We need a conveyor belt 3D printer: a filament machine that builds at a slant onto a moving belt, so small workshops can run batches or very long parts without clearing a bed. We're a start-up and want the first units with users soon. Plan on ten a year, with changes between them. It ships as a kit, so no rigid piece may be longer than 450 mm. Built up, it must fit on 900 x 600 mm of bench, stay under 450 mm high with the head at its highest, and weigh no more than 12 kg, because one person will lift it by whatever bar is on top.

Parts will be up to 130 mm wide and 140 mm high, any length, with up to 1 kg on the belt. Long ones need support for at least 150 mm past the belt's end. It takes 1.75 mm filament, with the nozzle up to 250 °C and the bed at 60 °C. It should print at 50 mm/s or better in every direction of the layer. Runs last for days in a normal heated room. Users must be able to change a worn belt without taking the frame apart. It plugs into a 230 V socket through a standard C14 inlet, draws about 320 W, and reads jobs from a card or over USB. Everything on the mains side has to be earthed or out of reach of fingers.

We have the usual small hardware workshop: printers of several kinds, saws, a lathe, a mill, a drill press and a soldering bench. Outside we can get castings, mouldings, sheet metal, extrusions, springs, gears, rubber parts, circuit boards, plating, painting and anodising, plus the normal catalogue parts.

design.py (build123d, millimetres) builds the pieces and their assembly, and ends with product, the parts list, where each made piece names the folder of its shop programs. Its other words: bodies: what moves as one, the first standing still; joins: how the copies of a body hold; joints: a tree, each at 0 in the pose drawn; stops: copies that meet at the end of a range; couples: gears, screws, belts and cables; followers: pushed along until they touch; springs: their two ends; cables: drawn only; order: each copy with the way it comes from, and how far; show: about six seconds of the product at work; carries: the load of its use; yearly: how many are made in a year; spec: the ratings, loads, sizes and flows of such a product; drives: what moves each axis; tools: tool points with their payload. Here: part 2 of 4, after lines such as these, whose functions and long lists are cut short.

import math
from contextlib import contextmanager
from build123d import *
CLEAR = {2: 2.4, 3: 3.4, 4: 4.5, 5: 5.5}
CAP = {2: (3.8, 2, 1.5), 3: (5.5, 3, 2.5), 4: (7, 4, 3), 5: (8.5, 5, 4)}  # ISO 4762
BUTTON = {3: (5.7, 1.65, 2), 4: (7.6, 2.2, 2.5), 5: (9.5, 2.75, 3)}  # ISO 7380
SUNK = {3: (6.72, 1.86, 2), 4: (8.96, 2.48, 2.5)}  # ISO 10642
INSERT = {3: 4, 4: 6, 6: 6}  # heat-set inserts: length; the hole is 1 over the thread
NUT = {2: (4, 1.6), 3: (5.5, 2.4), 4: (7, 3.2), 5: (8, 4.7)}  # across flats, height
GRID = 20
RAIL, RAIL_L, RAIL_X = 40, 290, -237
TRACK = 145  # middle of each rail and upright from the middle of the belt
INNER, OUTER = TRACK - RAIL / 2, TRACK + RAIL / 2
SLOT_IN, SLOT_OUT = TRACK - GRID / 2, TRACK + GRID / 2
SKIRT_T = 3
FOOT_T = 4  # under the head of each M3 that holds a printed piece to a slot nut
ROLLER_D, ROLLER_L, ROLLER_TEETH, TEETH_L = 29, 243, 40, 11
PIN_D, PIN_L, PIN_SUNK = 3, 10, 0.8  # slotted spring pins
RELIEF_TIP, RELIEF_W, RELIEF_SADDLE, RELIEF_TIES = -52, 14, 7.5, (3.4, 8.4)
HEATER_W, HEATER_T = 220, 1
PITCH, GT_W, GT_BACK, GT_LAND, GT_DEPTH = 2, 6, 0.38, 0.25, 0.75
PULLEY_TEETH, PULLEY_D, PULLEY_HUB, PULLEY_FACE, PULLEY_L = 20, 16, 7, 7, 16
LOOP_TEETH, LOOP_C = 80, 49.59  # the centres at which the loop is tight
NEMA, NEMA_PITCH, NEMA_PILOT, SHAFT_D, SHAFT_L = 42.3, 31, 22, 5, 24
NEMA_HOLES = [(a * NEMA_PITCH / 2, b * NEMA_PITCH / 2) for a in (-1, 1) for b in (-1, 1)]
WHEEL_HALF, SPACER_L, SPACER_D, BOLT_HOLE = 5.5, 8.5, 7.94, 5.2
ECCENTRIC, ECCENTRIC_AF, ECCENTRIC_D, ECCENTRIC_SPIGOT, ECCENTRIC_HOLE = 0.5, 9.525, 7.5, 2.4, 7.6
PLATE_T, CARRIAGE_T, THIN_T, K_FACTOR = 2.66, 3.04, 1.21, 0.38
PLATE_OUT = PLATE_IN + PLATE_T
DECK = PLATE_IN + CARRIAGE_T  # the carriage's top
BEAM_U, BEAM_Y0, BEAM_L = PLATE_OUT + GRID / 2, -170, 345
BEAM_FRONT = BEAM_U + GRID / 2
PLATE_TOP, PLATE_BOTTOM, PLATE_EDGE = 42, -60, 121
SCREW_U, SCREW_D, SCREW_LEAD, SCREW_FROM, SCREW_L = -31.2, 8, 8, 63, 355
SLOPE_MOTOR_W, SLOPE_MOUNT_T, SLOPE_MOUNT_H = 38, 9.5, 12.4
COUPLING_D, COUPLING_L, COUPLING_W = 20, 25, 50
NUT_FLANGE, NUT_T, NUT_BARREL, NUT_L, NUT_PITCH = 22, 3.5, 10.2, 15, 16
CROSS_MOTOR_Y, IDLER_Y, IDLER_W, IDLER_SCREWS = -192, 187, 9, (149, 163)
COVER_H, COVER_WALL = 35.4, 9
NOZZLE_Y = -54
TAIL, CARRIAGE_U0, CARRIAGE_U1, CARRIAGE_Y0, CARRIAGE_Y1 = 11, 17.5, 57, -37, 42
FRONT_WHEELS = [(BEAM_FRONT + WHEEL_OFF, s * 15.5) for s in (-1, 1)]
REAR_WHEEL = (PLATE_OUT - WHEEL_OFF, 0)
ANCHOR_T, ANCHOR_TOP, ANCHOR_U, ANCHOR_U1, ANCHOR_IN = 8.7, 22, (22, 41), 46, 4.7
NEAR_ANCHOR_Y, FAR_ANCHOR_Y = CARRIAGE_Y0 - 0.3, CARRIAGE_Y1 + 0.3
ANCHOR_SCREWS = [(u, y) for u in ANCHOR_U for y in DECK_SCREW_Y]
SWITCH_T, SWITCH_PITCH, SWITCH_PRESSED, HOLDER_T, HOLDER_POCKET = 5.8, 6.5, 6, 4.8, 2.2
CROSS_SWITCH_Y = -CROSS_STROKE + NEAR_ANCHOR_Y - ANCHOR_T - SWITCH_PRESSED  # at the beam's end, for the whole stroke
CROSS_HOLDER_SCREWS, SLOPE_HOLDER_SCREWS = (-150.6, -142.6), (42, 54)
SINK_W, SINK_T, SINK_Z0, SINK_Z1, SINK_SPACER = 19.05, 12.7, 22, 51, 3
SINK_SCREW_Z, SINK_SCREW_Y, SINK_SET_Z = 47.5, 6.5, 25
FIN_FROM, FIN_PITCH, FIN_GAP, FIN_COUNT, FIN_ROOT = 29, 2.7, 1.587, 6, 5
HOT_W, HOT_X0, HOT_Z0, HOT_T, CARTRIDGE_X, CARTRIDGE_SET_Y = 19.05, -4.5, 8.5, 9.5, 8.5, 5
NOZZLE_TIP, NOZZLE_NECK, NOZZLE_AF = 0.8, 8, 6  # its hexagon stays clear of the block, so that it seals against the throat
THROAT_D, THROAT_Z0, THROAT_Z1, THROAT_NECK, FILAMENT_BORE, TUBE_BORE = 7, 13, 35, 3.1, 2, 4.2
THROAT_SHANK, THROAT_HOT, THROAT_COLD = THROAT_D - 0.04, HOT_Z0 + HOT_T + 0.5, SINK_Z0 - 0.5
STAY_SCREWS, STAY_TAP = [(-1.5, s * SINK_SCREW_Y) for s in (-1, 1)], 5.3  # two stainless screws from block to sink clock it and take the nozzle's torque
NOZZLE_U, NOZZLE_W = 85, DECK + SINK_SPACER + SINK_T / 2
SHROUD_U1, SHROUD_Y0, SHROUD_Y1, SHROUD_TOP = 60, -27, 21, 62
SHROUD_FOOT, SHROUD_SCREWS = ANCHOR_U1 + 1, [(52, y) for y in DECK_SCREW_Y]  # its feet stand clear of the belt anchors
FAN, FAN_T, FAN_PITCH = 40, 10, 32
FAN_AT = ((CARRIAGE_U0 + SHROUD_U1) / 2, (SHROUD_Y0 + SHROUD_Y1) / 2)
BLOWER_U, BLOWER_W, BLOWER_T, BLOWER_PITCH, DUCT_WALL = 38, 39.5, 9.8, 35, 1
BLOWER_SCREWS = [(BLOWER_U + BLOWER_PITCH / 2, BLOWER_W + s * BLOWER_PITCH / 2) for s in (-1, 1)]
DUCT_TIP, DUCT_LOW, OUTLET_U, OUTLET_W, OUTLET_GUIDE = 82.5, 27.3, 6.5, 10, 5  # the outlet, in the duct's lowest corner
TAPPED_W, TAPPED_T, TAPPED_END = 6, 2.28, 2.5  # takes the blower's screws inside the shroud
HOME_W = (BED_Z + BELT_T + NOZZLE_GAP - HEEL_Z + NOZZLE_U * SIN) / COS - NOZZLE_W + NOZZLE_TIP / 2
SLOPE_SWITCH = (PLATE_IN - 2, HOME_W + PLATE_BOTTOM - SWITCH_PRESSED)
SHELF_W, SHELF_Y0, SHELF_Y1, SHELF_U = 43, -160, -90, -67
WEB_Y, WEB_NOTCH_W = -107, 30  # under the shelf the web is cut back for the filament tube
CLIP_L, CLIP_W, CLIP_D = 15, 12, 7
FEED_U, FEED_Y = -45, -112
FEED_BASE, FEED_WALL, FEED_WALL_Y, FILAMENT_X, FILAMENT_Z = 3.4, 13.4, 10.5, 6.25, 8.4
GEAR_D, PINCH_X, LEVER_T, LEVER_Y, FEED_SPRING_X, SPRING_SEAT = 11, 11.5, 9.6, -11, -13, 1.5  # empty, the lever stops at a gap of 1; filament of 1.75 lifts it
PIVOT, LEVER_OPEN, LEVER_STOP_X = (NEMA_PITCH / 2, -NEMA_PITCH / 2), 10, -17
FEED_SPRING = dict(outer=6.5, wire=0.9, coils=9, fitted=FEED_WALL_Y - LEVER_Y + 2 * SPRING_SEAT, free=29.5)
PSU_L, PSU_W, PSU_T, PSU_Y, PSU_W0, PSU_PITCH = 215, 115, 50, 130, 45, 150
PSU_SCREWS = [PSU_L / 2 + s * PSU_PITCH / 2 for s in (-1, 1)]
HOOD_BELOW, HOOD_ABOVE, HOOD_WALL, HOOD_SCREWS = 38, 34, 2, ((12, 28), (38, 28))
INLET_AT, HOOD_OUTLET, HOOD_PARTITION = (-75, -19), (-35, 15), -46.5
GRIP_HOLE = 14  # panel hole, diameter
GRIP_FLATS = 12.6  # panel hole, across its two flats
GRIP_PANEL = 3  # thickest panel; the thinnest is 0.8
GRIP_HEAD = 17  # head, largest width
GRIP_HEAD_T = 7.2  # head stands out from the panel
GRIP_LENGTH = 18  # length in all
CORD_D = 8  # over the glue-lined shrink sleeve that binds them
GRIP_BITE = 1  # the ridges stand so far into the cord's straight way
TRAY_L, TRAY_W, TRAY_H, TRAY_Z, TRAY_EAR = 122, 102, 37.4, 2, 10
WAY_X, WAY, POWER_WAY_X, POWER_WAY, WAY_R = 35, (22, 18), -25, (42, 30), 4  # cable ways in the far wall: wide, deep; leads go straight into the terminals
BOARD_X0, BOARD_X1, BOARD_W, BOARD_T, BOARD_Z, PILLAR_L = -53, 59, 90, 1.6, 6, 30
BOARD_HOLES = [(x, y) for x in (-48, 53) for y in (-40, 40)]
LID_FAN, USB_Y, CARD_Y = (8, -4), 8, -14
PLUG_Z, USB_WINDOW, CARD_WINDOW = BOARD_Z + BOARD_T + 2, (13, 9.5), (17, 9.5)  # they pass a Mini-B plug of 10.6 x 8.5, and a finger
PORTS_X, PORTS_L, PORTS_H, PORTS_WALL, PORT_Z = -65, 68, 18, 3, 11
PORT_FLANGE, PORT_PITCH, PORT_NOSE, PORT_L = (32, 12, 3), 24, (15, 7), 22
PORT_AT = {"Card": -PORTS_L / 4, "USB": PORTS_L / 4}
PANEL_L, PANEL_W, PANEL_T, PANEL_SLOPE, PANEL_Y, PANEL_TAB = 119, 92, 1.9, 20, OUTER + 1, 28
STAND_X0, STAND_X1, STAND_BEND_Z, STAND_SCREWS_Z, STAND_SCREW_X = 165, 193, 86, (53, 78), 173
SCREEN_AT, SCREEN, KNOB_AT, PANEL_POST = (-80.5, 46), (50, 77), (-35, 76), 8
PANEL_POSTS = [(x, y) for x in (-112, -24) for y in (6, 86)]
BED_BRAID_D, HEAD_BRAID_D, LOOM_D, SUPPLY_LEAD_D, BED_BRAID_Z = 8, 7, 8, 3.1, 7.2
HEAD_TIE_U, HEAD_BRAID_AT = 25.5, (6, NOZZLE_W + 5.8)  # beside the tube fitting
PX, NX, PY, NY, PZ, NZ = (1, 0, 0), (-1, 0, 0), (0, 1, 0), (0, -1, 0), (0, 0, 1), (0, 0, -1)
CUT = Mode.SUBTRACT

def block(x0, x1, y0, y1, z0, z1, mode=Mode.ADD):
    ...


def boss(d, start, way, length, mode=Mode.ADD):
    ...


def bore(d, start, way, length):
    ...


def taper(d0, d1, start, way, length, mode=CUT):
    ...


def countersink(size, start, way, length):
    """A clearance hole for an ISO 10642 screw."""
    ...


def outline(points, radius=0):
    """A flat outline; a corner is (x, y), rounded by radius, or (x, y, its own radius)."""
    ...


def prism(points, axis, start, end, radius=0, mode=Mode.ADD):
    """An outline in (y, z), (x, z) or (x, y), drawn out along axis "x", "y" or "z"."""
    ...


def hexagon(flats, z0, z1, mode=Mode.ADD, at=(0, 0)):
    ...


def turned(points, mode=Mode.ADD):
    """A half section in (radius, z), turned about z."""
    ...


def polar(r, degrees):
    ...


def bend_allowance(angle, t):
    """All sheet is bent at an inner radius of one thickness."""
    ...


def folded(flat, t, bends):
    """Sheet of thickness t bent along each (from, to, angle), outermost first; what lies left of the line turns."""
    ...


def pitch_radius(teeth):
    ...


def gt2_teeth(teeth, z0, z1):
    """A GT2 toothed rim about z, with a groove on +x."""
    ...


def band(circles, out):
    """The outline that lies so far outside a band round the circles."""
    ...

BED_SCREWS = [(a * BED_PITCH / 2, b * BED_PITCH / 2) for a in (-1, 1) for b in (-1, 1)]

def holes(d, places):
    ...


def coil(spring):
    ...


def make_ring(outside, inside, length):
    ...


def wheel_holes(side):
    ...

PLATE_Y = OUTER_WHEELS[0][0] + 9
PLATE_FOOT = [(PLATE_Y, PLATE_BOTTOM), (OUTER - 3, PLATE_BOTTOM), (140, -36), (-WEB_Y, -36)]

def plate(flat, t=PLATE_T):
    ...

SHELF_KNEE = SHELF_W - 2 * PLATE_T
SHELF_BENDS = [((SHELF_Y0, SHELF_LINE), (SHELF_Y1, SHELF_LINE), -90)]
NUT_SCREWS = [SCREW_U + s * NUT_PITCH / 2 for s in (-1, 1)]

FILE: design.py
def extruder_bracket_flat():
    on_shelf = lambda u: SHELF_KNEE + bend_allowance(90, PLATE_T) - PLATE_OUT - PLATE_T - u
    waist = OUTER + 4
    with BuildSketch(mode=Mode.PRIVATE) as flat:
        add(outline([*[(-y, w) for y, w in PLATE_FOOT], (WEB_Y, WEB_NOTCH_W - 3), (SHELF_Y1, WEB_NOTCH_W), (SHELF_Y1, on_shelf(SHELF_U)), (FEED_Y - 23, on_shelf(SHELF_U)),
                     (SHELF_Y0, on_shelf(SCREW_U - 9)), (SHELF_Y0, SHELF_KNEE - 4, 1.4), (SHELF_Y0 - 3, SHELF_KNEE - 4, 1.4), (SHELF_Y0 - 3, PLATE_TOP), (-PLATE_Y, PLATE_TOP),
                     (-PLATE_Y, 25), (-waist, 23), (-waist, -30), (-PLATE_Y, -42)], 3))
        wheel_holes(-1)
        holes(NEMA_PILOT + 0.3, [(FEED_Y, on_shelf(FEED_U))])
        holes(CLEAR[3], [(FEED_Y + y, on_shelf(FEED_U + u)) for u, y in NEMA_HOLES])
    return flat.sketch


def make_extruder_bracket():
    with BuildPart() as bracket:
        add(folded(extruder_bracket_flat(), PLATE_T, SHELF_BENDS))
        bore(SCREW_D + 1, (-TRACK, SHELF_W, SCREW_U + PLATE_OUT), NY, PLATE_T)
        for u in NUT_SCREWS:
            bore(CLEAR[3], (-TRACK, SHELF_W, u + PLATE_OUT), NY, PLATE_T)
    return bracket.part


def idler_bracket_flat():
    with BuildSketch(mode=Mode.PRIVATE) as flat:
        add(outline([(IDLER_SCREWS[0] - 8, -GRID / 2), (IDLER_Y + 9, -GRID / 2, 7), (IDLER_Y + 9, GRID / 2, 7), (IDLER_SCREWS[0] - 8, GRID / 2)], 2))
        holes(BOLT_HOLE, [(IDLER_Y, 0)])
        holes(CLEAR[4], [(y, 0) for y in IDLER_SCREWS])  # the slot nuts slide, to tighten the belt
    return flat.sketch


def make_idler_bracket():
    return plate(idler_bracket_flat())


def make_pulley_cover():
    """On the near plate's front, about the motor's axis; open along x for the belt."""
    half, high = NEMA / 2, COVER_H
    with BuildPart() as cover:
        block(-half, half, -half, half, 0, high)
        chamfer(cover.edges().group_by(Axis.Z)[-1], 0.6)
        block(-half, half, COVER_WALL - half, half - COVER_WALL, 0, high - 5, CUT)
        for s in (-1, 1):
            block(-10, 10, s * (half - COVER_WALL), s * (half - 3), 0, high - 5, CUT)
        for x, y in NEMA_HOLES:
            bore(CLEAR[3], (x, y, 0), PZ, high)
            bore(6.2, (x, y, high), NZ, 2)
    return cover.part


def make_slope_motor_mount():
    """On the motor's face, with its back at x = 0 against the upright."""
    with BuildPart() as mount:
        prism([(0, -NEMA / 2), (0, NEMA / 2), (-SLOPE_MOUNT_T, NEMA / 2, 2), (-SLOPE_MOUNT_T, -NEMA / 2, 2)], "z", 0, SLOPE_MOUNT_H)
        for s in (-1, 1):
            bore(CLEAR[3], (SCREW_U + GRID / 2 + NEMA_PITCH / 2, s * NEMA_PITCH / 2, 0), PZ, SLOPE_MOUNT_H)
            bore(CLEAR[3], (0, s * GRID / 2, SLOPE_MOUNT_H / 2), NX, SLOPE_MOUNT_T)
            bore(6, (-SLOPE_MOUNT_T, s * GRID / 2, SLOPE_MOUNT_H / 2), PX, 2)
    return mount.part


def switch_hole(x, y):
    """For an M2 screw, with a pocket for its nut in the holder's back"""
    bore(CLEAR[2], (x, y, 0), PZ, HOLDER_T)
    hexagon(NUT[2][0] + 0.3, 0, HOLDER_POCKET, CUT, (x, y))


def make_slope_switch_holder():
    """In (u, w) on the near upright's outer side; its top is the slope's lower stop."""
    (u, w), stop = SLOPE_SWITCH, HOME_W + PLATE_BOTTOM
    low = SLOPE_HOLDER_SCREWS[0] - 6
    with BuildPart() as holder:
        prism([(-GRID / 2, low), (GRID / 2, low), (u + 9, low + 12), (u + 9, stop), (u - 4, stop), (u - 6.5, stop - 3.2), (-GRID / 2, stop - 3.2)], "z", 0, HOLDER_T, 1)
        for at in SLOPE_HOLDER_SCREWS:
            countersink(3, (0, at, HOLDER_T), NZ, HOLDER_T)
        for s in (-1, 1):
            switch_hole(u + s * SWITCH_PITCH / 2, w)
    return holder.part


def make_cross_switch_holder():
    """In (y, w) on the beam's front."""
    with BuildPart() as holder:
        prism([(BEAM_Y0 + 1, -GRID / 2), (CROSS_HOLDER_SCREWS[1] + 5.6, -GRID / 2), (CROSS_HOLDER_SCREWS[1] + 5.6, GRID / 2), (BEAM_Y0 + 1, GRID / 2)], "z", 0, HOLDER_T, 1)
        for y in CROSS_HOLDER_SCREWS:
            countersink(3, (y, 0, HOLDER_T), NZ, HOLDER_T)
        for s in (-1, 1):
            switch_hole(CROSS_SWITCH_Y, s * SWITCH_PITCH / 2)
    return holder.part


# ---------------------------------------------------------------- head; flat pieces are drawn in (u, y)

SINK_SCREWS = [(NOZZLE_U - SINK_SCREW_Z, s * SINK_SCREW_Y) for s in (-1, 1)]


def carriage_flat():
    tip = REAR_WHEEL[0] - 8
    with BuildSketch(mode=Mode.PRIVATE) as flat:
        add(outline([(tip, -TAIL, 6), (CARRIAGE_U0, -TAIL, 0.6), (CARRIAGE_U0, CARRIAGE_Y0), (CARRIAGE_U1, CARRIAGE_Y0), (CARRIAGE_U1, CARRIAGE_Y1), (CARRIAGE_U0, CARRIAGE_Y1),
                     (CARRIAGE_U0, TAIL, 0.6), (tip, TAIL, 6)], 2))
        holes(BOLT_HOLE, FRONT_WHEELS)
        holes(ECCENTRIC_HOLE, [(REAR_WHEEL[0], -ECCENTRIC)])
    return flat.sketch


def make_carriage():
    with BuildPart() as carriage:
        extrude(carriage_flat(), amount=CARRIAGE_T, dir=PZ)
        for u, y in ANCHOR_SCREWS + SHROUD_SCREWS + SINK_SCREWS:
            bore(3, (u, y, 0), PZ, CARRIAGE_T)
    return carriage.part


BELT_BACK_W = pitch_radius(PULLEY_TEETH) + GT_BACK
TAIL_T = 1.4  # the belt's thickness over its teeth
FINGER_W = BELT_BACK_W + 0.65


def belt_anchor(side, leg):
    """Hangs on the carriage's edge at y = 0, outward to side. A finger in the beam's slot turns the belt's end up through a slit."""
    out, low = side * ANCHOR_T, GRID / 2 + 1
    slit = side * (ANCHOR_T / 2 - TAIL_T / 2)
    with BuildPart() as anchor:
        prism([(CARRIAGE_U0, ANCHOR_TOP), (CARRIAGE_U0, low), *leg, (ANCHOR_U1, ANCHOR_TOP)], "y", 0, out)
        block(CARRIAGE_U0, ANCHOR_U1, 0, -side * 2 * ANCHOR_IN, DECK, ANCHOR_TOP)
        prism([(slit + side * TAIL_T, low), (slit + side * TAIL_T, FINGER_W, 1.5), (out, FINGER_W), (out, low)], "x", BEAM_U - 2.7, BEAM_U + 2.7)
        block(BEAM_U - GT_W / 2 - 0.2, BEAM_U + GT_W / 2 + 0.2, slit - side * 0.3, slit + side * TAIL_T, low, ANCHOR_TOP, CUT)
        for u in ANCHOR_U:
            bore(CLEAR[3], (u, -side * ANCHOR_IN, DECK), PZ, ANCHOR_TOP)
    return anchor.part


def make_near_anchor():
    """Its leg strikes the cross switch."""
    face = BEAM_FRONT + HOLDER_T + 0.8
    return belt_anchor(-1, [(face, GRID / 2 + 1), (face, -7), (52, -7), (60, 1), (60, 10)])


def make_far_anchor():
    return belt_anchor(1, [(ANCHOR_U1, GRID / 2 + 1)])


def grille(at):
    """Two rings of four openings over a 40 mm fan."""
    with BuildSketch(mode=Mode.PRIVATE) as openings:
        with Locations(at):
            for outside, inside in ((18.3, 13), (11, 8)):
                Circle(outside)
                Circle(inside, mode=CUT)
            Rectangle(FAN, 2, mode=CUT)
            Rectangle(2, FAN, mode=CUT)
    return openings.sketch


def fan_screws(at):
    return [(at[0] + s * FAN_PITCH / 2, at[1] + s * FAN_PITCH / 2) for s in (-1, 1)]


THIN_BEND = bend_allowance(90, THIN_T)
SHROUD_WALL = SHROUD_TOP - DECK - 4 * THIN_T  # between its bends
SHROUD_LINES = {s: [y - s * 2 * THIN_T + s * d for d in (THIN_BEND / 2, 1.5 * THIN_BEND + SHROUD_WALL)] for s, y in ((-1, SHROUD_Y0), (1, SHROUD_Y1))}
SHROUD_BENDS = [(*((u, SHROUD_LINES[s][k]), (SHROUD_U1, SHROUD_LINES[s][k]))[::s], angle) for k, u, angle in ((1, SHROUD_FOOT, 90), (0, CARRIAGE_U0, -90)) for s in (-1, 1)]


def shroud_flat():
    on_foot = lambda y: SHROUD_LINES[1][1] + THIN_BEND / 2 + y - SHROUD_Y1 - THIN_T if y > 0 else SHROUD_LINES[-1][1] - THIN_BEND / 2 + y - SHROUD_Y0 + THIN_T

    def edge(s, toe):
        """The wall stands on the carriage; beside a relief, its foot is bent outward."""
        knee, relief = SHROUD_LINES[s][1] - s * THIN_BEND / 2, SHROUD_FOOT - 2
        hem, root = knee + s * 2 * THIN_T, knee - s * THIN_T
        return [(CARRIAGE_U0, hem, 2), (relief, hem, 1), (relief, root, 0.5), (SHROUD_FOOT, root, 0.5), (SHROUD_FOOT, on_foot(toe), 2), (SHROUD_U1, on_foot(toe), 2)]

    with BuildSketch(mode=Mode.PRIVATE) as flat:
        add(outline(edge(-1, CARRIAGE_Y0) + edge(1, CARRIAGE_Y1)[::-1]))
        add(grille(FAN_AT), mode=CUT)
        holes(3, fan_screws(FAN_AT))  # clinch studs
        holes(CLEAR[3], [(u, on_foot(y)) for u, y in SHROUD_SCREWS])
        with Locations(*[(CARRIAGE_U0 + 4.5 + 5.5 * k, SHROUD_LINES[-1][0] - 22) for k in range(3)]):
            SlotOverall(14, 2.5, rotation=90, mode=CUT)
    return flat.sketch


def make_shroud():
    """The underside of its top lies on z = 0."""
    with BuildPart() as shroud:
        add(folded(shroud_flat(), THIN_T, SHROUD_BENDS))
        for u, w in BLOWER_SCREWS:
            bore(CLEAR[2], (u, SHROUD_Y1, w - SHROUD_TOP + THIN_T), NY, THIN_T)
    return shroud.part


def tapped_strip_flat():
    with BuildSketch(mode=Mode.PRIVATE) as flat:
        RectangleRounded(TAPPED_W, BLOWER_PITCH + 2 * TAPPED_END, 1.5)
    return flat.sketch


def make_tapped_strip():
    with BuildPart() as strip:
        extrude(tapped_strip_flat(), amount=TAPPED_T)
        for s in (-1, 1):
            bore(2, (0, s * BLOWER_PITCH / 2, 0), PZ, TAPPED_T)
    return strip.part


def make_duct():
    """y = 0 is the shroud's far side. The air is gathered along the outer wall, and leaves by a slanted passage whose axis meets the nozzle's tip."""
    mouth, wide, t = BLOWER_U + FAN / 2 + 0.1, BLOWER_T + DUCT_WALL, DUCT_WALL
    outlet = Vector(DUCT_TIP - t - OUTLET_U / 2, 0, DUCT_LOW + t + OUTLET_W / 2)
    inward = outlet - Vector(NOZZLE_U, -SHROUD_Y1, NOZZLE_W)
    rooms = [(mouth, t, DUCT_LOW + t, 59 - t), (61.7, t, DUCT_LOW + t, 59 - t), (outlet.X - OUTLET_U / 2 - 1.6, OUTLET_GUIDE, 30, 48), (outlet.X, wide - 2 * t, 31.5, 43)]  # u, inner side, w from, to
    with BuildPart() as duct:
        prism([(mouth, 59), (62, 59), (DUCT_TIP, 43.5), (DUCT_TIP, DUCT_LOW), (mouth, DUCT_LOW)], "y", 0, wide)
        loft([Plane.YZ.offset(u) * outline([(y, w0), (wide - t, w0), (wide - t, w1), (y, w1)]) for u, y, w0, w1 in rooms], ruled=True, mode=CUT)
        with BuildSketch(Plane(outlet, x_dir=PX, z_dir=PY)):
            Rectangle(OUTLET_U, OUTLET_W)
        extrude(amount=inward.length * (wide - t) / SHROUD_Y1, dir=inward.normalized(), mode=CUT)
        block(mouth - 7, mouth, BLOWER_T, wide, BLOWER_W - FAN / 2, BLOWER_W + FAN / 2)
        for u, w in BLOWER_SCREWS:
            bore(CLEAR[2], (u, BLOWER_T, w), PY, t)
    return duct.part


def make_heat_sink():
    with BuildPart() as sink:
        block(-SINK_T / 2, SINK_T / 2, -SINK_W / 2, SINK_W / 2, SINK_Z0, SINK_Z1)
        for k in range(FIN_COUNT):
            for s in (-1, 1):
                z = FIN_FROM + k * FIN_PITCH
                block(-SINK_T / 2, SINK_T / 2, s * FIN_ROOT, s * SINK_W / 2, z - FIN_GAP / 2, z + FIN_GAP / 2, CUT)
        bore(TUBE_BORE, (0, 0, SINK_Z0), PZ, SINK_Z1 - SINK_Z0)
        bore(THROAT_D, (0, 0, SINK_Z0), PZ, THROAT_Z1 - SINK_Z0)
        bore(6, (0, 0, SINK_Z1), NZ, 6.5)  # M6 for the tube fitting
        bore(5, (0, 0, SINK_Z1), NZ, 9)
        bore(3, (0, 0, SINK_SET_Z), PX, SINK_T / 2)
        for x, y in STAY_SCREWS:
            bore(3, (x, y, SINK_Z0), PZ, STAY_TAP)
            bore(2.5, (x, y, SINK_Z0), PZ, FIN_FROM - SINK_Z0)
        for s in (-1, 1):
            bore(CLEAR[3], (-SINK_T / 2, s * SINK_SCREW_Y, SINK_SCREW_Z), PX, SINK_T)
    return sink.part


def make_throat():
    """M6 in the block, a thin neck that holds the heat back, and a shank in the sink; the PTFE tube ends on top of it"""
    hot, cold, r = THROAT_HOT, THROAT_COLD, THROAT_SHANK / 2
    with BuildPart() as throat:
        turned([(FILAMENT_BORE / 2, THROAT_Z0), (2.4, THROAT_Z0), (3, THROAT_Z0 + 0.6), (3, hot), (THROAT_NECK / 2, hot), (THROAT_NECK / 2, cold), (r, cold),
                (r, THROAT_Z1 - 0.4), (r - 0.4, THROAT_Z1), (FILAMENT_BORE / 2 + 0.4, THROAT_Z1), (FILAMENT_BORE / 2, THROAT_Z1 - 0.4)])
    return throat.part


HOT_MID = HOT_Z0 + HOT_T / 2
PROBE_X, PROBE_L = 2.8, 3


def make_heater_block():
    with BuildPart() as heater:
        block(HOT_X0, HOT_X0 + HOT_W, -HOT_W / 2, HOT_W / 2, HOT_Z0, HOT_Z0 + HOT_T)
        bore(6, (0, 0, HOT_Z0), PZ, HOT_T)
        bore(6, (CARTRIDGE_X, -HOT_W / 2, HOT_MID), PY, HOT_W)
        bore(3, (CARTRIDGE_X, CARTRIDGE_SET_Y, HOT_MID), PX, HOT_W)
        bore(3, (PROBE_X, HOT_W / 2, HOT_MID), NY, PROBE_L + 0.8)
        bore(2.5, (PROBE_X, HOT_W / 2, HOT_MID), NY, PROBE_L + 1.6)
        for x, y in STAY_SCREWS:
            bore(CLEAR[3], (x, y, HOT_Z0), PZ, HOT_T)
    return heater.part


# ---------------------------------------------------------------- extruder

NOSE_X = PINCH_X - 2.5


def make_extruder_base():
    half, lean = NEMA / 2, math.radians(LEVER_OPEN)
    opened = lambda x: (x, PIVOT[1] + (LEVER_Y - PIVOT[1]) / math.cos(lean) + (PIVOT[0] - x) * math.tan(lean))
    with BuildPart() as base:
        prism([(-half, -half), (half, -half), (half, half), (-half, half)], "z", 0, FEED_BASE, 3)
        prism([(-half, FEED_WALL_Y, 0), (3, FEED_WALL_Y, 0), (3, 5.8, 0), (NOSE_X, 5.8, 0), (NOSE_X, FEED_WALL_Y, 0), (half, FEED_WALL_Y, 0), (half, half), (-half, half)], "z", 0, FEED_WALL, 3)
        prism([opened(-half), opened(LEVER_STOP_X), (LEVER_STOP_X, FEED_WALL_Y), (-half, FEED_WALL_Y)], "z", 0, FEED_WALL)  # stops the opened lever
        clip = (-half - CLIP_L / 2, half - CLIP_W / 2, 0)  # an ear with a keyhole for leads
        block(-half - CLIP_L, 3 - half, half - CLIP_W, half, 0, FEED_BASE)
        bore(CLIP_D, clip, PZ, FEED_BASE)
        block(-half - CLIP_L, clip[0], clip[1] - 2, clip[1] + 2, 0, FEED_BASE, CUT)
        boss(12, (FILAMENT_X, FEED_WALL_Y, FILAMENT_Z), PY, half - FEED_WALL_Y)  # wall round the insert
        bore(NEMA_PILOT * 0.6, (0, 0, 0), PZ, FEED_BASE)
        for x, y in NEMA_HOLES:
            bore(CLEAR[3], (x, y, 0), PZ, FEED_WALL)
        countersink(3, (-NEMA_PITCH / 2, -NEMA_PITCH / 2, FEED_BASE), NZ, FEED_BASE)
        bore(2.2, (FILAMENT_X, 0, FILAMENT_Z), PY, half)
        bore(7, (FILAMENT_X, half, FILAMENT_Z), NY, INSERT[6])  # an M6 insert for the tube fitting
        bore(FEED_SPRING["outer"] + 0.5, (FEED_SPRING_X, FEED_WALL_Y, FILAMENT_Z), PY, SPRING_SEAT)
    return base.part


def make_extruder_lever():
    """The short arm forks round the pinch bearing and rests on the base's nose; the long arm is the handle."""
    z0, z1, back = FILAMENT_Z - LEVER_T / 2, FILAMENT_Z + LEVER_T / 2, -NEMA / 2
    with BuildPart() as lever:
        prism([(-34, back, 2), (-back, back, 4), (-back, -8), (17.5, 0), (17.5, 9, 2), (NOSE_X, 9), (NOSE_X, 4.5), (8, 3), (8, -7), (4, LEVER_Y), (-20, LEVER_Y), (-26, -14), (-34, -14, 2)], "z", z0, z1)
        block(0, -back, -5.6, 9, FILAMENT_Z - 2.3, FILAMENT_Z + 2.3, CUT)
        bore(6.3, (*PIVOT, z0), PZ, LEVER_T)
        bore(PIN_D, (PINCH_X, 0, z0), PZ, LEVER_T)
        bore(2.6, (FILAMENT_X, back, FILAMENT_Z), PY, -back)
        bore(FEED_SPRING["outer"] + 0.5, (FEED_SPRING_X, LEVER_Y, FILAMENT_Z), NY, SPRING_SEAT)
    return lever.part


def make_extruder_spring():
    return coil(FEED_SPRING)


# ---------------------------------------------------------------- housings of the electrics

def double_d(d, flats):
    with BuildSketch(mode=Mode.PRIVATE) as hole:
        Circle(d / 2)
        Rectangle(d + 1, flats, mode=Mode.INTERSECT)
    return hole.sketch


def make_supply_cover():
    """Slips over the supply's terminal end; open toward the upright above that end. A partition keeps the 24 V cores from the mains."""
    t, gap = HOOD_WALL, 0.2
    with BuildPart() as cover:
        block(-PSU_W - t, 0, -t - gap, PSU_T + t + gap, -HOOD_BELOW, HOOD_ABOVE)
        block(-PSU_W, -t, -gap, PSU_T + gap, t - HOOD_BELOW, 0, CUT)
        block(-PSU_W, 0, -gap, PSU_T + gap, 0, HOOD_ABOVE, CUT)
        prism([(-gap, -HOOD_BELOW), (PSU_T + gap, -HOOD_BELOW), (PSU_T + gap, 16), (22, 16), (22, -gap), (-gap, -gap)], "x", HOOD_PARTITION - t, HOOD_PARTITION)
        block(INLET_AT[0] - 23.75, INLET_AT[0] + 23.75, PSU_T, PSU_T + 2 * t, INLET_AT[1] - 13.75, INLET_AT[1] + 13.75, CUT)  # IEC C14 inlet with switch
        extrude(Pos(*HOOD_OUTLET, -HOOD_BELOW) * double_d(GRIP_HOLE, GRIP_FLATS), amount=t, dir=PZ, mode=CUT)
        for y, w in HOOD_SCREWS:
            bore(CLEAR[3], (-PSU_W, y, w), NX, t)
    return cover.part


TRAY_A, TRAY_B = TRAY_L / 2 - 2 * THIN_T, TRAY_W / 2 - 2 * THIN_T
TRAY_LINE_X, TRAY_LINE_Y = TRAY_A + THIN_BEND / 2, TRAY_B + THIN_BEND / 2
TRAY_BENDS = [((s * TRAY_LINE_X, s * (TRAY_B - 1)), (s * TRAY_LINE_X, -s * (TRAY_B - 1)), 90) for s in (-1, 1)]
TRAY_BENDS += [((-s * (TRAY_A - 1), s * TRAY_LINE_Y), (s * (TRAY_A - 1), s * TRAY_LINE_Y), 90) for s in (-1, 1)]
EAR_FRONT_Z, EAR_REAR_Z = GRID / 2 - TRAY_Z, RAIL - GRID / 2 - TRAY_Z  # at the near rail's lower slot and the cross member's upper one


def tray_flat():
    """Two walls end in ears: the box goes in last, from below, and comes out again on the slack of its leads."""
    up = lambda z: THIN_BEND + z - 2 * THIN_T
    with BuildSketch(mode=Mode.PRIVATE) as flat:
        RectangleRounded(2 * (TRAY_A + up(TRAY_H)), 2 * (TRAY_B - 1), 1)
        RectangleRounded(2 * (TRAY_A - 1), 2 * (TRAY_B + up(TRAY_H)), 1)
        holes(4.2, BOARD_HOLES)  # clinch standoffs
        ear, x, y = 2 * (TRAY_H - EAR_REAR_Z), -TRAY_A - up(EAR_REAR_Z), -TRAY_B - up(EAR_FRONT_Z)
        with Locations((TRAY_L / 2, y - ear / 4)):
            RectangleRounded(2 * TRAY_EAR + 14, ear, 3)
        with Locations((x, TRAY_W / 2)):
            RectangleRounded(ear, 2 * TRAY_EAR + 14, 3)
        holes(CLEAR[4], [(TRAY_L / 2 + TRAY_EAR, y), (x, TRAY_W / 2 + TRAY_EAR)])
        for x, (wide, deep) in ((WAY_X, WAY), (POWER_WAY_X, POWER_WAY)):
            with Locations((x, TRAY_B + up(TRAY_H))):
                RectangleRounded(wide, 2 * deep, WAY_R, mode=CUT)
        for y, (wide, high) in ((USB_Y, USB_WINDOW), (CARD_Y, CARD_WINDOW)):
            with Locations((TRAY_A + up(PLUG_Z), y)):
                RectangleRounded(high, wide, 1, mode=CUT)
        with Locations(*[(TRAY_A + up(25), 6 * k) for k in range(-7, 2)]):
            SlotOverall(14, 3, mode=CUT)  # air outlets, at the end of the row of drivers
    return flat.sketch


def make_control_tray():
    with BuildPart() as tray:
        add(folded(tray_flat(), THIN_T, TRAY_BENDS))
    return tray.part


def lid_flat():
    with BuildSketch(mode=Mode.PRIVATE) as flat:
        RectangleRounded(TRAY_L, TRAY_W, 2)
        add(grille(LID_FAN), mode=CUT)
        holes(3, fan_screws(LID_FAN))
        holes(CLEAR[3], BOARD_HOLES)
    return flat.sketch


def make_control_lid():
    return plate(lid_flat(), THIN_T)


def make_control_board():
    with BuildPart() as board:
        block(BOARD_X0, BOARD_X1, -BOARD_W / 2, BOARD_W / 2, 0, BOARD_T)
        for x, y in BOARD_HOLES:
            bore(3.2, (x, y, 0), PZ, BOARD_T)
    return board.part


def make_port_holder():
    """Stands on the far rail's top, y = 0 over its middle; the sockets look out through its wall at +y"""
    back, face = -RAIL / 2 + 4, RAIL / 2
    with BuildPart() as holder:
        prism([(back, 0), (face, 0), (face, PORTS_H, 1), (face - PORTS_WALL, PORTS_H), (face - PORTS_WALL, FOOT_T), (back, FOOT_T, 1)], "x", -PORTS_L / 2, PORTS_L / 2)
        for s in (-1, 1):
            bore(CLEAR[3], (0, s * GRID / 2, 0), PZ, FOOT_T)
        for x in PORT_AT.values():
            with Locations((x, face, PORT_Z)):
                Box(PORT_NOSE[0] + 0.5, 2 * PORTS_WALL, PORT_NOSE[1] + 0.5, mode=CUT)
            for s in (-1, 1):
                bore(CLEAR[3], (x + s * PORT_PITCH / 2, face, PORT_Z), NY, PORTS_WALL)
    return holder.part

def make_display_stand():
    """Saddles the far rail's top, y = 0 over its middle, with its tab's face at x = 0."""
    y0, y1 = PANEL_Y - TRACK, PANEL_Y - TRACK + PANEL_TAB
    with BuildPart() as stand:
        prism([(-RAIL / 2 - SKIRT_T, 1 - GRID), (-RAIL / 2, 1 - GRID), (-RAIL / 2, 0), (y1, 0), (y1, FOOT_T), (-RAIL / 2 - SKIRT_T, FOOT_T, 1.5)], "x", STAND_X0 - STAND_X1, 0)
        prism([(STAND_X0 - STAND_X1, RAIL / 2), (-FOOT_T, y1), (STAND_X0 - STAND_X1, y1)], "z", 0, FOOT_T, mode=CUT)
        top = STAND_BEND_Z - RAIL - 2
        prism([(y0 - 16, 0), (y1, 0), (y1, top), (y0, top), (y0, 16)], "x", -FOOT_T, 0)
        for s in (-1, 1):
            bore(CLEAR[3], (STAND_SCREW_X - STAND_X1, s * GRID / 2, 0), PZ, FOOT_T)
        for z in STAND_SCREWS_Z:
            bore(CLEAR[4], (0, (y0 + y1) / 2, z - RAIL), NX, FOOT_T)
    return stand.part


PANEL_BEND = bend_allowance(90 - PANEL_SLOPE, PANEL_T)
PANEL_BENDS = [((PANEL_BEND / 2, PANEL_TAB), (PANEL_BEND / 2, 0), PANEL_SLOPE - 90)]


def display_bracket_flat():
    down = lambda z: PANEL_BEND + STAND_BEND_Z - z
    end = down(STAND_SCREWS_Z[0] - 7)
    with BuildSketch(mode=Mode.PRIVATE) as flat:
        add(outline([(-PANEL_L, 0), (end, 0), (end, PANEL_TAB), (-3, PANEL_TAB, 2), (-3, PANEL_W), (-PANEL_L, PANEL_W)], 4))
        with Locations(SCREEN_AT):
            Rectangle(SCREEN[0] + 0.6, SCREEN[1] + 0.6, mode=CUT)
        holes(7.5, [KNOB_AT])
        holes(4.2, PANEL_POSTS)  # clinch standoffs
        holes(CLEAR[4], [(down(z), PANEL_TAB / 2) for z in STAND_SCREWS_Z])
    return flat.sketch


def make_display_bracket():
    with BuildPart() as bracket:
        add(folded(display_bracket_flat(), PANEL_T, PANEL_BENDS))
    return bracket.part


# ---------------------------------------------------------------- bought parts

def shank(d, top, length):
    return [(d / 2, top), (d / 2, 0.12 * d - length), (0.38 * d, -length), (0, -length)]


def make_cap_screw(d, length):
    head, high, key = CAP[d]
    with BuildPart() as screw:
        turned([(0, high), (0.45 * head, high), (head / 2, 0.9 * high), (head / 2, 0), *shank(d, 0, length)])
        hexagon(key, 0.45 * high, high, CUT)
    return screw.part


def make_button_screw(d, length):
    head, high, key = BUTTON[d]
    with BuildPart() as screw:
        turned([(0, high), (0.2 * head, high), (0.35 * head, 0.75 * high), (0.45 * head, 0.4 * high), (head / 2, 0.15 * high), (head / 2, 0), *shank(d, 0, length)])
        hexagon(key, 0.35 * high, high, CUT)
    return screw.part


def make_sunk_screw(d, length):
    head, high, key = SUNK[d]
    with BuildPart() as screw:
        turned([(0, 0), (head / 2, 0), *shank(d, -high, length)])
        hexagon(key, -0.7 * high, 0, CUT)
    return screw.part


def make_set_screw(d, length):
    with BuildPart() as screw:
        turned([(0, 0), *shank(d, 0, length)])
        hexagon(d / 2, -d / 2, 0, CUT)
    return screw.part


def make_nut(d, collar=0):
    with BuildPart() as nut:
        hexagon(NUT[d][0], 0, NUT[d][1])
        if collar:
            taper(7.5, 6.4, (0, 0, NUT[d][1]), PZ, collar, Mode.ADD)
        bore(d, (0, 0, 0), PZ, NUT[d][1] + collar)
    return nut.part


def make_slot_nut(d):
    """Hammer nut, drawn turned and tight: its shoulders bear under the lips on z = 0; the slot runs along x."""
    with BuildPart() as nut:
        turned([(0, 0), (5, 0), (5, -2.1), (4, -3.1), (0, -3.1)])
        block(-2.9, 2.9, -6, 6, -3.1, 0, Mode.INTERSECT)
        prism([(-2.9, -2.9, 2.6), (2.9, -2.9), (2.9, 2.9, 2.6), (-2.9, 2.9)], "z", 0, 1.3)
        bore(d, (0, 0, -3.1), PZ, 4.4)
    return nut.part


def make_stud():
    with BuildPart() as stud:
        turned([(0, 0), (1.5, 0), (1.5, 14.64), (1.15, 15), (0, 15)])
    return stud.part


def make_insert(d):
    with BuildPart() as insert:
        turned([(d / 2, 0), (d / 2 + 0.5, 0), (d / 2 + 0.5, -INSERT[d]), (d / 2, -INSERT[d])])
    return insert.part


def make_pillar():
    with BuildPart() as pillar:
        hexagon(5.5, 0, PILLAR_L)
        boss(3, (0, 0, 0), NZ, 6)
        bore(3, (0, 0, PILLAR_L), NZ, 8)
    return pillar.part


def make_spring_pin():
    with BuildPart() as pin:
        boss(PIN_D, (0, 0, 0), NZ, PIN_L)
        chamfer(pin.edges().filter_by(GeomType.CIRCLE), 0.6, 0.3)
        bore(PIN_D - 1.2, (0, 0, 0), NZ, PIN_L)
        block(-0.18, 0.18, -PIN_D, 0, -PIN_L, 0, CUT)
    return pin.part


BEARINGS = {608: (8, 12.5, 22, 7), 625: (5, 8.5, 16, 5), 623: (3, 5.2, 10, 4)}  # bore, inner ring, outside, width


def make_inner_ring(size):
    return make_ring(BEARINGS[size][1], BEARINGS[size][0], BEARINGS[size][3])


def make_outer_ring(size):
    _, ring, outside, wide = BEARINGS[size]
    shield, rim = ring / 2 + 0.05, outside / 2 - 0.08 * outside
    with BuildPart() as outer:
        turned([(shield, 0.3), (rim, 0.3), (rim, 0), (outside / 2, 0), (outside / 2, wide), (rim, wide), (rim, wide - 0.3), (shield, wide - 0.3)])
    return outer.part


def motor_slice(z0, z1, corner):
    h = NEMA / 2
    prism([tuple(Vector(h, s * (h - corner)).rotate(Axis.Z, 90 * k))[:2] for k in range(4) for s in (-1, 1)], "z", z0, z1)


MOTOR_FRONT, MOTOR_REAR = 8, 10


def make_motor_caps(length):
    """The face lies on z = 0, the shaft points to +z, the socket to -y."""
    with BuildPart() as caps:
        motor_slice(-MOTOR_FRONT, 0, 4)
        boss(NEMA_PILOT, (0, 0, 0), PZ, 2)
        bore(9, (0, 0, 2), NZ, 0.6)
        bore(SHAFT_D + 0.2, (0, 0, 2), NZ, MOTOR_FRONT + 1)
        motor_slice(-length, MOTOR_REAR - length, 4)
        block(-8, 8, -NEMA / 2, -NEMA / 2 - 5, -length, 1.5 - length)  # ledge under the socket
        bore(8, (0, 0, -length), PZ, 3)
        boss(SHAFT_D, (0, 0, 3 - length), NZ, 1)  # the shaft's rear end
        for x, y in NEMA_HOLES:
            bore(3, (x, y, 0), NZ, 4.5)
            block(x * 0.78, x * 1.4, y * 0.78, y * 1.4, -length, 2.4 - length, CUT)
            taper(5.4, 4, (x, y, 2.4 - length), NZ, 2, Mode.ADD)  # the heads of the case's screws
            block(x - 1.5, x + 1.5, y - 0.35, y + 0.35, -length, 1.4 - length, CUT)
            block(x - 0.35, x + 0.35, y - 1.5, y + 1.5, -length, 1.4 - length, CUT)
    return caps.part


def make_motor_stator(length):
    with BuildPart() as stator:
        motor_slice(MOTOR_REAR - length, -MOTOR_FRONT, 6)
        with Locations((0, 0, -length / 2)), PolarLocations(NEMA / 2, 4):
            Box(0.4, 0.6, length, mode=CUT)  # the laminations' seam
    return stator.part


def make_motor_plug(length):
    with BuildPart() as plug:
        block(-8, 8, -NEMA / 2, -NEMA / 2 - 5, 1.5 - length, 8.5 - length)
        block(-6.8, 6.8, -NEMA / 2 - 5, -NEMA / 2 - 8, 2.7 - length, 7.3 - length)
    return plug.part


FLAT = SHAFT_D / 2 - 0.5


def make_motor_shaft():
    with BuildPart() as shaft:
        turned([(0, 1.2 - MOTOR_FRONT), (SHAFT_D / 2, 1.2 - MOTOR_FRONT), (SHAFT_D / 2, SHAFT_L - 0.3), (SHAFT_D / 2 - 0.3, SHAFT_L), (0, SHAFT_L)])
        block(FLAT, SHAFT_D, -SHAFT_D, SHAFT_D, SHAFT_L - 15, SHAFT_L, CUT)
    return shaft.part


def make_pulley():
    """The hub's end lies on z = 0; its set screw, on +x, bears on the shaft's flat."""
    with BuildPart() as pulley:
        boss(PULLEY_D, (0, 0, 0), PZ, PULLEY_HUB + 1)
        gt2_teeth(PULLEY_TEETH, PULLEY_HUB + 1, PULLEY_L - 1)
        boss(PULLEY_D, (0, 0, PULLEY_L - 1), PZ, 1)
        bore(SHAFT_D, (0, 0, 0), PZ, PULLEY_L)
        bore(3, (0, 0, PULLEY_HUB / 2), PX, PULLEY_D)
    return pulley.part


def make_idler_wheel():
    with BuildPart() as idler:
        for s in (-1, 1):
            boss(18, (0, 0, s * PULLEY_FACE / 2), (0, 0, s), 0.7)
        gt2_teeth(PULLEY_TEETH, -PULLEY_FACE / 2, PULLEY_FACE / 2)
        bore(8.1, (0, 0, -IDLER_W / 2), PZ, IDLER_W)
    return idler.part


def make_idler_sleeve():
    with BuildPart() as races:
        boss(8, (0, 0, -IDLER_W / 2), PZ, IDLER_W)
        bore(5, (0, 0, -IDLER_W / 2), PZ, IDLER_W)
    return races.part


def belt_wheels(n1, n2, span):
    return [(0, 0, pitch_radius(n1)), (span, 0, pitch_radius(n2))]


def belt_point(wheels, s, out=0):
    """The point that lies s along the pitch line, clockwise from the top of the first wheel, and so far outside it."""
    (_, _, r1), (span, _, r2) = wheels
    a = math.asin((r1 - r2) / span)
    run, wrap = span * math.cos(a), r2 * (math.pi - 2 * a)
    if s < run:
        return (r1 + out) * math.sin(a) + s * math.cos(a), (r1 + out) * math.cos(a) - s * math.sin(a)
    if s < run + wrap:
        t = math.pi / 2 - a - (s - run) / r2
        return span + (r2 + out) * math.cos(t), (r2 + out) * math.sin(t)
    if s < 2 * run + wrap:
        s -= run + wrap
        return span + (r2 + out) * math.sin(a) - s * math.cos(a), -(r2 + out) * math.cos(a) - s * math.sin(a)
    t = a - math.pi / 2 - (s - 2 * run - wrap) / r1
    return (r1 + out) * math.cos(t), (r1 + out) * math.sin(t)


def belt_phase(wheels, teeth, which):
    """The angle at which a tooth of the belt lies in a groove of that wheel."""
    x, y = belt_point(wheels, (teeth - 1.5) * PITCH if which == 0 else (math.ceil(wheels[1][0] / PITCH) + 1.5) * PITCH)
    return math.degrees(math.atan2(y, x - wheels[which][0]))


def toothed_belt(wheels, teeth):
    """Teeth are drawn within 30 of a wheel; further on, the belt lies in the beam's slots."""
    flanks = [(-0.62, -GT_LAND - 0.02), (-0.26, -GT_LAND - 0.7), (0.26, -GT_LAND - 0.7), (0.62, -GT_LAND - 0.02)]
    along = [s for s in ((k + 0.5) * PITCH for k in range(teeth)) if not 30 < belt_point(wheels, s)[0] < wheels[1][0] - 30]
    inside = Wire.make_polygon([belt_point(wheels, s + a, out) for s in along for a, out in flanks])
    with BuildPart() as belt:
        extrude(Face(band(wheels, GT_BACK), [inside]), amount=GT_W / 2, both=True)
    return belt.part


LOOP_WHEELS = belt_wheels(ROLLER_TEETH, PULLEY_TEETH, LOOP_C)
CROSS_WHEELS = belt_wheels(PULLEY_TEETH, PULLEY_TEETH, IDLER_Y - CROSS_MOTOR_Y)
CROSS_TEETH = round(2 * (IDLER_Y - CROSS_MOTOR_Y) / PITCH) + PULLEY_TEETH


def make_drive_loop():
    return toothed_belt(LOOP_WHEELS, LOOP_TEETH)


def make_cross_belt():
    """One open belt, from anchor to anchor round both pulleys. Its two turned-up ends, which draw the carriage, are drawn apart"""
    near, far = [NOZZLE_Y - CROSS_MOTOR_Y + y + side * (ANCHOR_T - TAIL_T) / 2 for side, y in ((-1, NEAR_ANCHOR_Y), (1, FAR_ANCHOR_Y))]
    with BuildPart() as belt:
        add(toothed_belt(CROSS_WHEELS, CROSS_TEETH))
        block(near, far, 0, GRID, -GT_W, GT_W, CUT)
    return belt.part


def make_belt_end():
    """Comes along the beam from +y, under the anchor's finger, and turns up into the crimp."""
    with BuildPart() as end:
        block(-GT_W / 2, GT_W / 2, -TAIL_T / 2, TAIL_T / 2, BELT_BACK_W, ANCHOR_TOP + 8)
        block(-GT_W / 2, GT_W / 2, 0, ANCHOR_T / 2, BELT_BACK_W, FINGER_W)
    return end.part


def make_belt_crimp():
    with BuildPart() as crimp:
        prism([(-3.8, -1.5), (3.8, -1.5), (3.8, 1.5), (-3.8, 1.5)], "z", ANCHOR_TOP, ANCHOR_TOP + 8, 0.8)
        block(-GT_W / 2, GT_W / 2, -TAIL_T / 2, TAIL_T / 2, ANCHOR_TOP, ANCHOR_TOP + 8, CUT)
    return crimp.part


def make_lead_screw():
    """Tr8 x 8, right-handed: its four helical starts are drawn as rings at the pitch of 2"""
    r, root = SCREW_D / 2, SCREW_D / 2 - 1
    rings = [(a, 2 * k + z) for k in range(6, SCREW_L // 2 - 1) for a, z in ((r, 0.9), (root, 1.2), (root, 1.7), (r, 2))]
    with BuildPart() as screw:
        turned([(0, 0), (r - 0.6, 0), (r, 0.6), *rings, (r, SCREW_L - 0.8), (r - 0.8, SCREW_L), (0, SCREW_L)])
    return screw.part


def make_lead_nut():
    with BuildPart() as nut:
        boss(NUT_FLANGE, (0, 0, 0), NZ, NUT_T)
        boss(NUT_BARREL, (0, 0, 0), NZ, NUT_L)
        bore(SCREW_D + 0.1, (0, 0, 0), NZ, NUT_L)
        for k in range(4):
            bore(3.5 if k % 2 else 3, (*polar(NUT_PITCH / 2, 90 * k), 0), NZ, NUT_T)
    return nut.part


def make_coupling():
    """Slit along +x, with a clamp screw over each shaft."""
    step = SCREW_FROM - COUPLING_W
    with BuildPart() as coupling:
        boss(COUPLING_D, (0, 0, 0), PZ, COUPLING_L)
        bore(SHAFT_D, (0, 0, 0), PZ, step)
        bore(SCREW_D, (0, 0, step), PZ, COUPLING_L)
        block(0, COUPLING_D, -0.5, 0.5, 0, COUPLING_L, CUT)
        for z in (5.5, COUPLING_L - 5.5):
            bore(6, (6.5, -3.5, z), NY, COUPLING_D)
            boss(5.3, (6.5, -3.5, z), NY, 3)
            boss(3, (6.5, -1, z), PY, 2)
            bore(2.5, (6.5, -6.5, z), PY, 1.8)
    return coupling.part


GEAR_Z, GEAR_SCREW_Z = FILAMENT_Z - 3, FILAMENT_Z + 5.5


def make_drive_gear():
    with BuildPart() as gear:
        prism([polar(GEAR_D / 2 - 0.5 * (k % 2), 4.5 * k) for k in range(80)], "z", GEAR_Z, GEAR_Z + 6)
        boss(GEAR_D, (0, 0, GEAR_Z + 6), PZ, 5)
        bore(SHAFT_D, (0, 0, GEAR_Z), PZ, 11)
        bore(3, (0, 0, GEAR_SCREW_Z), PX, GEAR_D)
    return gear.part


def make_tube_fitting():
    """Seats on z = 0 with its M6 thread at -z."""
    with BuildPart() as fitting:
        turned([(0, -5), (2.4, -5), (3, -4.4), (3, 0), (4.8, 0), (4.8, 12), (4.2, 12.6), (2.9, 12.6), (2.9, 13.8), (4, 13.8), (4, 15), (0, 15)])
        hexagon(10, 0, 5)
        bore(TUBE_BORE, (0, 0, -5), PZ, 20)
    return fitting.part


def make_nozzle():
    with BuildPart() as nozzle:
        turned([(0, 0), (NOZZLE_TIP / 2, 0), (2.8, 5), (3, 5), (3, THROAT_Z0 - 0.6), (2.4, THROAT_Z0), (0, THROAT_Z0)])
        hexagon(NOZZLE_AF, 5, NOZZLE_NECK)
        turned([(0, 0), (0.2, 0), (0.2, 1), (FILAMENT_BORE / 2, 3), (FILAMENT_BORE / 2, THROAT_Z0), (0, THROAT_Z0)], CUT)
    return nozzle.part


def make_sock():
    with BuildPart() as sock:
        block(HOT_X0 - 1, HOT_X0 + HOT_W + 1, -HOT_W / 2 - 1, HOT_W / 2 + 1, HOT_Z0 - 1, HOT_Z0 + HOT_T + 1)
        block(HOT_X0, HOT_X0 + HOT_W, -HOT_W / 2, HOT_W / 2, HOT_Z0, HOT_Z0 + HOT_T, CUT)
        block(HOT_X0 + 0.5, HOT_X0 + HOT_W - 0.5, -HOT_W / 2, HOT_W / 2, HOT_Z0, HOT_Z0 + HOT_T + 1, CUT)
        block(HOT_X0 + 2, HOT_X0 + HOT_W - 2, 0, HOT_W, HOT_Z0 + 1, HOT_Z0 + HOT_T + 1, CUT)
        bore(8.4, (0, 0, 0), PZ, HOT_MID)
        for x, y in STAY_SCREWS:
            bore(BUTTON[3][0] + 0.2, (x, y, 0), PZ, HOT_Z0)
    return sock.part


def make_cartridge_heater():
    with BuildPart() as rod:
        turned([(0, 0), (2.7, 0), (2.98, 0.3), (2.98, 20), (0, 20)])
    return rod.part


def make_thermistor():
    with BuildPart() as probe:
        hexagon(4, 0, 3)
        boss(3, (0, 0, 0), NZ, PROBE_L)
    return probe.part


def make_bed_heater():
    with BuildPart() as mat:
        block(-HEATER_W / 2, HEATER_W / 2, -HEATER_W / 2, HEATER_W / 2, -HEATER_T, 0)
        for x, y in BED_SCREWS:
            bore(12, (x, y, 0), NZ, HEATER_T)
    return mat.part


def make_fan_frame():
    """The outlet, with its struts, lies on z = 0."""
    with BuildPart() as frame:
        prism([(a * FAN / 2, b * FAN / 2) for a, b in ((-1, -1), (1, -1), (1, 1), (-1, 1))], "z", 0, FAN_T, 3.4)
        bore(37.4, (0, 0, 0), PZ, FAN_T)
        boss(21, (0, 0, 0), PZ, 2)
        with Locations((0, 0, 1)), PolarLocations(14.5, 3):
            Box(10, 3, 2)
        with Locations((0, 0, FAN_T / 2)), GridLocations(FAN_PITCH, FAN_PITCH, 2, 2):
            Cylinder(1.75, FAN_T, mode=CUT)
    return frame.part


def make_fan_rotor():
    with BuildPart() as rotor:
        boss(21, (0, 0, 2.1), PZ, 7.3)
        with Locations((0, 0, 5.9)), PolarLocations(13.6, 7):
            Box(8, 9.5, 0.7, rotation=(38, 0, 0))
    return rotor.part


def make_blower_case():
    """Its back lies on z = 0; it blows toward +x."""
    with BuildPart() as case:
        prism([(a * FAN / 2, b * FAN / 2) for a, b in ((-1, -1), (1, -1), (1, 1), (-1, 1))], "z", 0, BLOWER_T, 2)
        bore(34, (0, 0, 1), PZ, BLOWER_T - 2)
        bore(26, (0, 0, 1), PZ, BLOWER_T)
        block(0, FAN / 2, -14.5, 9.5, 1, BLOWER_T - 1, CUT)
        with Locations((0, 0, BLOWER_T / 2)), GridLocations(BLOWER_PITCH, BLOWER_PITCH, 2, 2):
            Cylinder(CLEAR[2] / 2, BLOWER_T, mode=CUT)
    return case.part


def make_blower_rotor():
    with BuildPart() as rotor:
        boss(31, (0, 0, 1.1), PZ, 0.8)
        boss(17, (0, 0, 1.1), PZ, 7)
        with Locations((0, 0, 4.9)), PolarLocations(13.3, 17):
            Box(4, 0.6, 6.4, rotation=(0, 0, 25))
    return rotor.part


def make_switch_case():
    """A broad side lies on z = 0, the holes on y = 0, the lever at +y; with its plug at -y."""
    with BuildPart() as case:
        block(-6.4, 6.4, -1.5, 5, 0, SWITCH_T)
        block(-5.5, 5.5, -6.5, -1.5, 0.6, SWITCH_T - 0.6)
        for s in (-1, 1):
            bore(2.3, (s * SWITCH_PITCH / 2, 0, 0), PZ, SWITCH_T)
    return case.part


SWITCH_HINGE = (-5.5, 5.02)


def make_switch_lever():
    with BuildPart() as lever:
        prism([SWITCH_HINGE, (5.4, 7.5), (5.4, 7.8), (SWITCH_HINGE[0], SWITCH_HINGE[1] + 0.3)], "z", 1.3, SWITCH_T - 1.3)
    return lever.part


PSU_TERMINALS = [-12 - 9.5 * k for k in range(9)]  # from the upright: 3 x +24 V, 3 x 0 V, earth, neutral, live


def make_supply():
    """The side on x = 0 is screwed to the upright; the terminals lie at z = 0, in a step."""
    with BuildPart() as supply:
        block(-PSU_W, 0, 0, PSU_T, 0, PSU_L)
        block(1.5 - PSU_W, -1.5, 1.5, PSU_T, 0, 17, CUT)
        block(PSU_TERMINALS[-1] - 5, PSU_TERMINALS[0] + 5, 1.5, 17, 2, 17)
        for x in PSU_TERMINALS:
            boss(6.6, (x, 17, 9), PY, 2.5)
        with Locations(*[(x, 0, 179 - 7.5 * k) for x in (-PSU_W, 0) for k in range(20)]):
            Box(38, 5, 2.2, mode=CUT)
        for x, z, d in ((-106.5, 203, 3), (-9, 205, 3), (-84.5, 181, 4), (-66, 114, 3)):
            bore(d, (x, 0, z), PY, 3)
        for x, y in ((-106, 42), (-82, 25), (-57, 25), (-32, 25), (-10, 42)):
            bore(4, (x, y, PSU_L), NZ, 2)
        for outside in (58, 44, 30):  # its fan's grille
            with Locations(Plane((-PSU_W / 2, PSU_T, 165), z_dir=PY)):
                Torus(outside / 2 - 2, 2, mode=CUT)
        for w in PSU_SCREWS:
            bore(4, (0, SLOT_OUT - PSU_Y, w), NX, 6)
        for y, w in HOOD_SCREWS:
            bore(3, (-PSU_W, y, w), PX, 6)
    return supply.part


def make_inlet():
    """The flange's back lies on z = 0; the switch is at +y."""
    with BuildPart() as inlet:
        block(-15.5, 15.5, -25.75, 25.75, 0, 3)
        block(-13.7, 13.7, -23.7, 23.7, -24, 0)
        for s in (-1, 1):
            prism([(s * 13.7, -HOOD_WALL), (s * 14.2, -HOOD_WALL), (s * 13.7, -8)], "y", -10, 10)
        prism([(-12, -21), (12, -21), (12, -9), (8, -5), (-8, -5), (-12, -9)], "z", -13, 3, mode=CUT)
        for x, y in ((-7, -15), (7, -15), (0, -11)):
            block(x - 1, x + 1, y - 2, y + 2, -13, 0)
            block(x - 0.4, x + 0.4, y - 2.4, y + 2.4, -32, -24)
        block(-10, 10, -2.5, 3, 2, 3, CUT)
        block(-10.1, 10.1, 7.9, 20.1, -3, 3, CUT)
    return inlet.part


def make_inlet_rocker():
    with BuildPart() as rocker:
        prism([(-9, 0.5), (9, 0.5), (9, 4), (0, 4.3), (-9, 6.8)], "y", 8, 20)
    return rocker.part


def make_grip_bushing():
    tail = GRIP_LENGTH - GRIP_HEAD_T
    with BuildPart() as bushing:
        Cylinder(GRIP_HOLE / 2 - 0.1, GRIP_PANEL + 0.1, align=(Align.CENTER, Align.CENTER, Align.MAX))
        with Locations((0, 0, -tail)):
            Cone(GRIP_HOLE / 2 - 0.9, GRIP_HOLE / 2 + 0.5, tail - GRIP_PANEL - 0.1, align=(Align.CENTER, Align.CENTER, Align.MIN))  # snaps behind the panel
        Box(2 * GRIP_HOLE, GRIP_FLATS - 0.2, 2 * GRIP_LENGTH, mode=Mode.INTERSECT)
        with BuildSketch():
            Circle(GRIP_HEAD / 2)
            Rectangle(GRIP_HEAD, GRIP_FLATS + 2.4, mode=Mode.INTERSECT)
        extrude(amount=GRIP_HEAD_T)
        fillet(bushing.faces().sort_by(Axis.Z)[-1].edges(), 0.8)
        for k in range(3):
            bore(CORD_D, (0, (-1) ** k * GRIP_BITE / 2, k * GRIP_LENGTH / 3 - tail), PZ, GRIP_LENGTH / 3)  # the way is cranked, so that its steps bend and pinch the cord
        with Locations((0, 0, -tail)):
            Box(2 * GRIP_HOLE, 0.3, tail, align=(Align.CENTER, Align.CENTER, Align.MIN), mode=Mode.SUBTRACT)  # split between the halves
        with Locations((0, 0, 0)):
            Box(GRIP_HEAD, 0.3, GRIP_HEAD_T, align=(Align.MAX, Align.CENTER, Align.MIN), mode=Mode.SUBTRACT)  # the other side of the head is the hinge
    return bushing.part


def make_edging(wide, deep):
    """Lines a notch in thin sheet on z = 0; the notch opens toward +y."""
    notch = lambda grow: [(-wide / 2 - grow, deep), (-wide / 2 - grow, -grow, WAY_R + grow), (wide / 2 + grow, -grow, WAY_R + grow), (wide / 2 + grow, deep)]
    with BuildPart() as edging:
        prism(notch(0), "z", 0, THIN_T)
        for z in (-1, THIN_T):
            prism(notch(2.5), "z", z, z + 1)
        prism(notch(-1), "z", -1, THIN_T + 1, mode=CUT)
    return edging.part


def small_tie(loop, x, y):
    """A strap of 2.5 x 1 drawn shut round the loop, with its head standing on (x, y)."""
    with BuildPart() as tie:
        extrude(Face(loop.offset_2d(1), [loop]), amount=1.25, both=True)
        block(x - 2.5, x + 2.5, y, y + 3.6, -2.35, 2.35)
    return tie.part


def make_bed_tie():
    half, top = RELIEF_W / 2, BED_BRAID_Z + BED_BRAID_D / 2
    return small_tie(outline([(-half, 0), (half, 0), (half, RELIEF_SADDLE), (2.5, top), (-2.5, top), (-half, RELIEF_SADDLE)]).wire(), 0, top)


def make_head_tie():
    y, w = HEAD_BRAID_AT
    return small_tie(band([(0, NOZZLE_W, 4.8), (y, w, HEAD_BRAID_D / 2)], 0), y, w + HEAD_BRAID_D / 2)


TIE_T, TIE_EYE_T = 1.2, 1.8


def make_loop_tie():
    """Holds the head's braid, at +y, to the filament tube."""
    return small_tie(band([(0, 0, 2), (0, 2 + HEAD_BRAID_D / 2, HEAD_BRAID_D / 2)], 0), 0, 2 + HEAD_BRAID_D)


def make_cable_marker():
    """Clips round a flat lead that runs along z."""
    with BuildPart() as marker:
        prism([(-3.7, -1.8), (3.7, -1.8), (3.7, 1.8), (-3.7, 1.8)], "z", -2.5, 2.5, 1.5)
        block(-2.8, 2.8, -0.75, 0.75, -2.5, 2.5, CUT)
    return marker.part
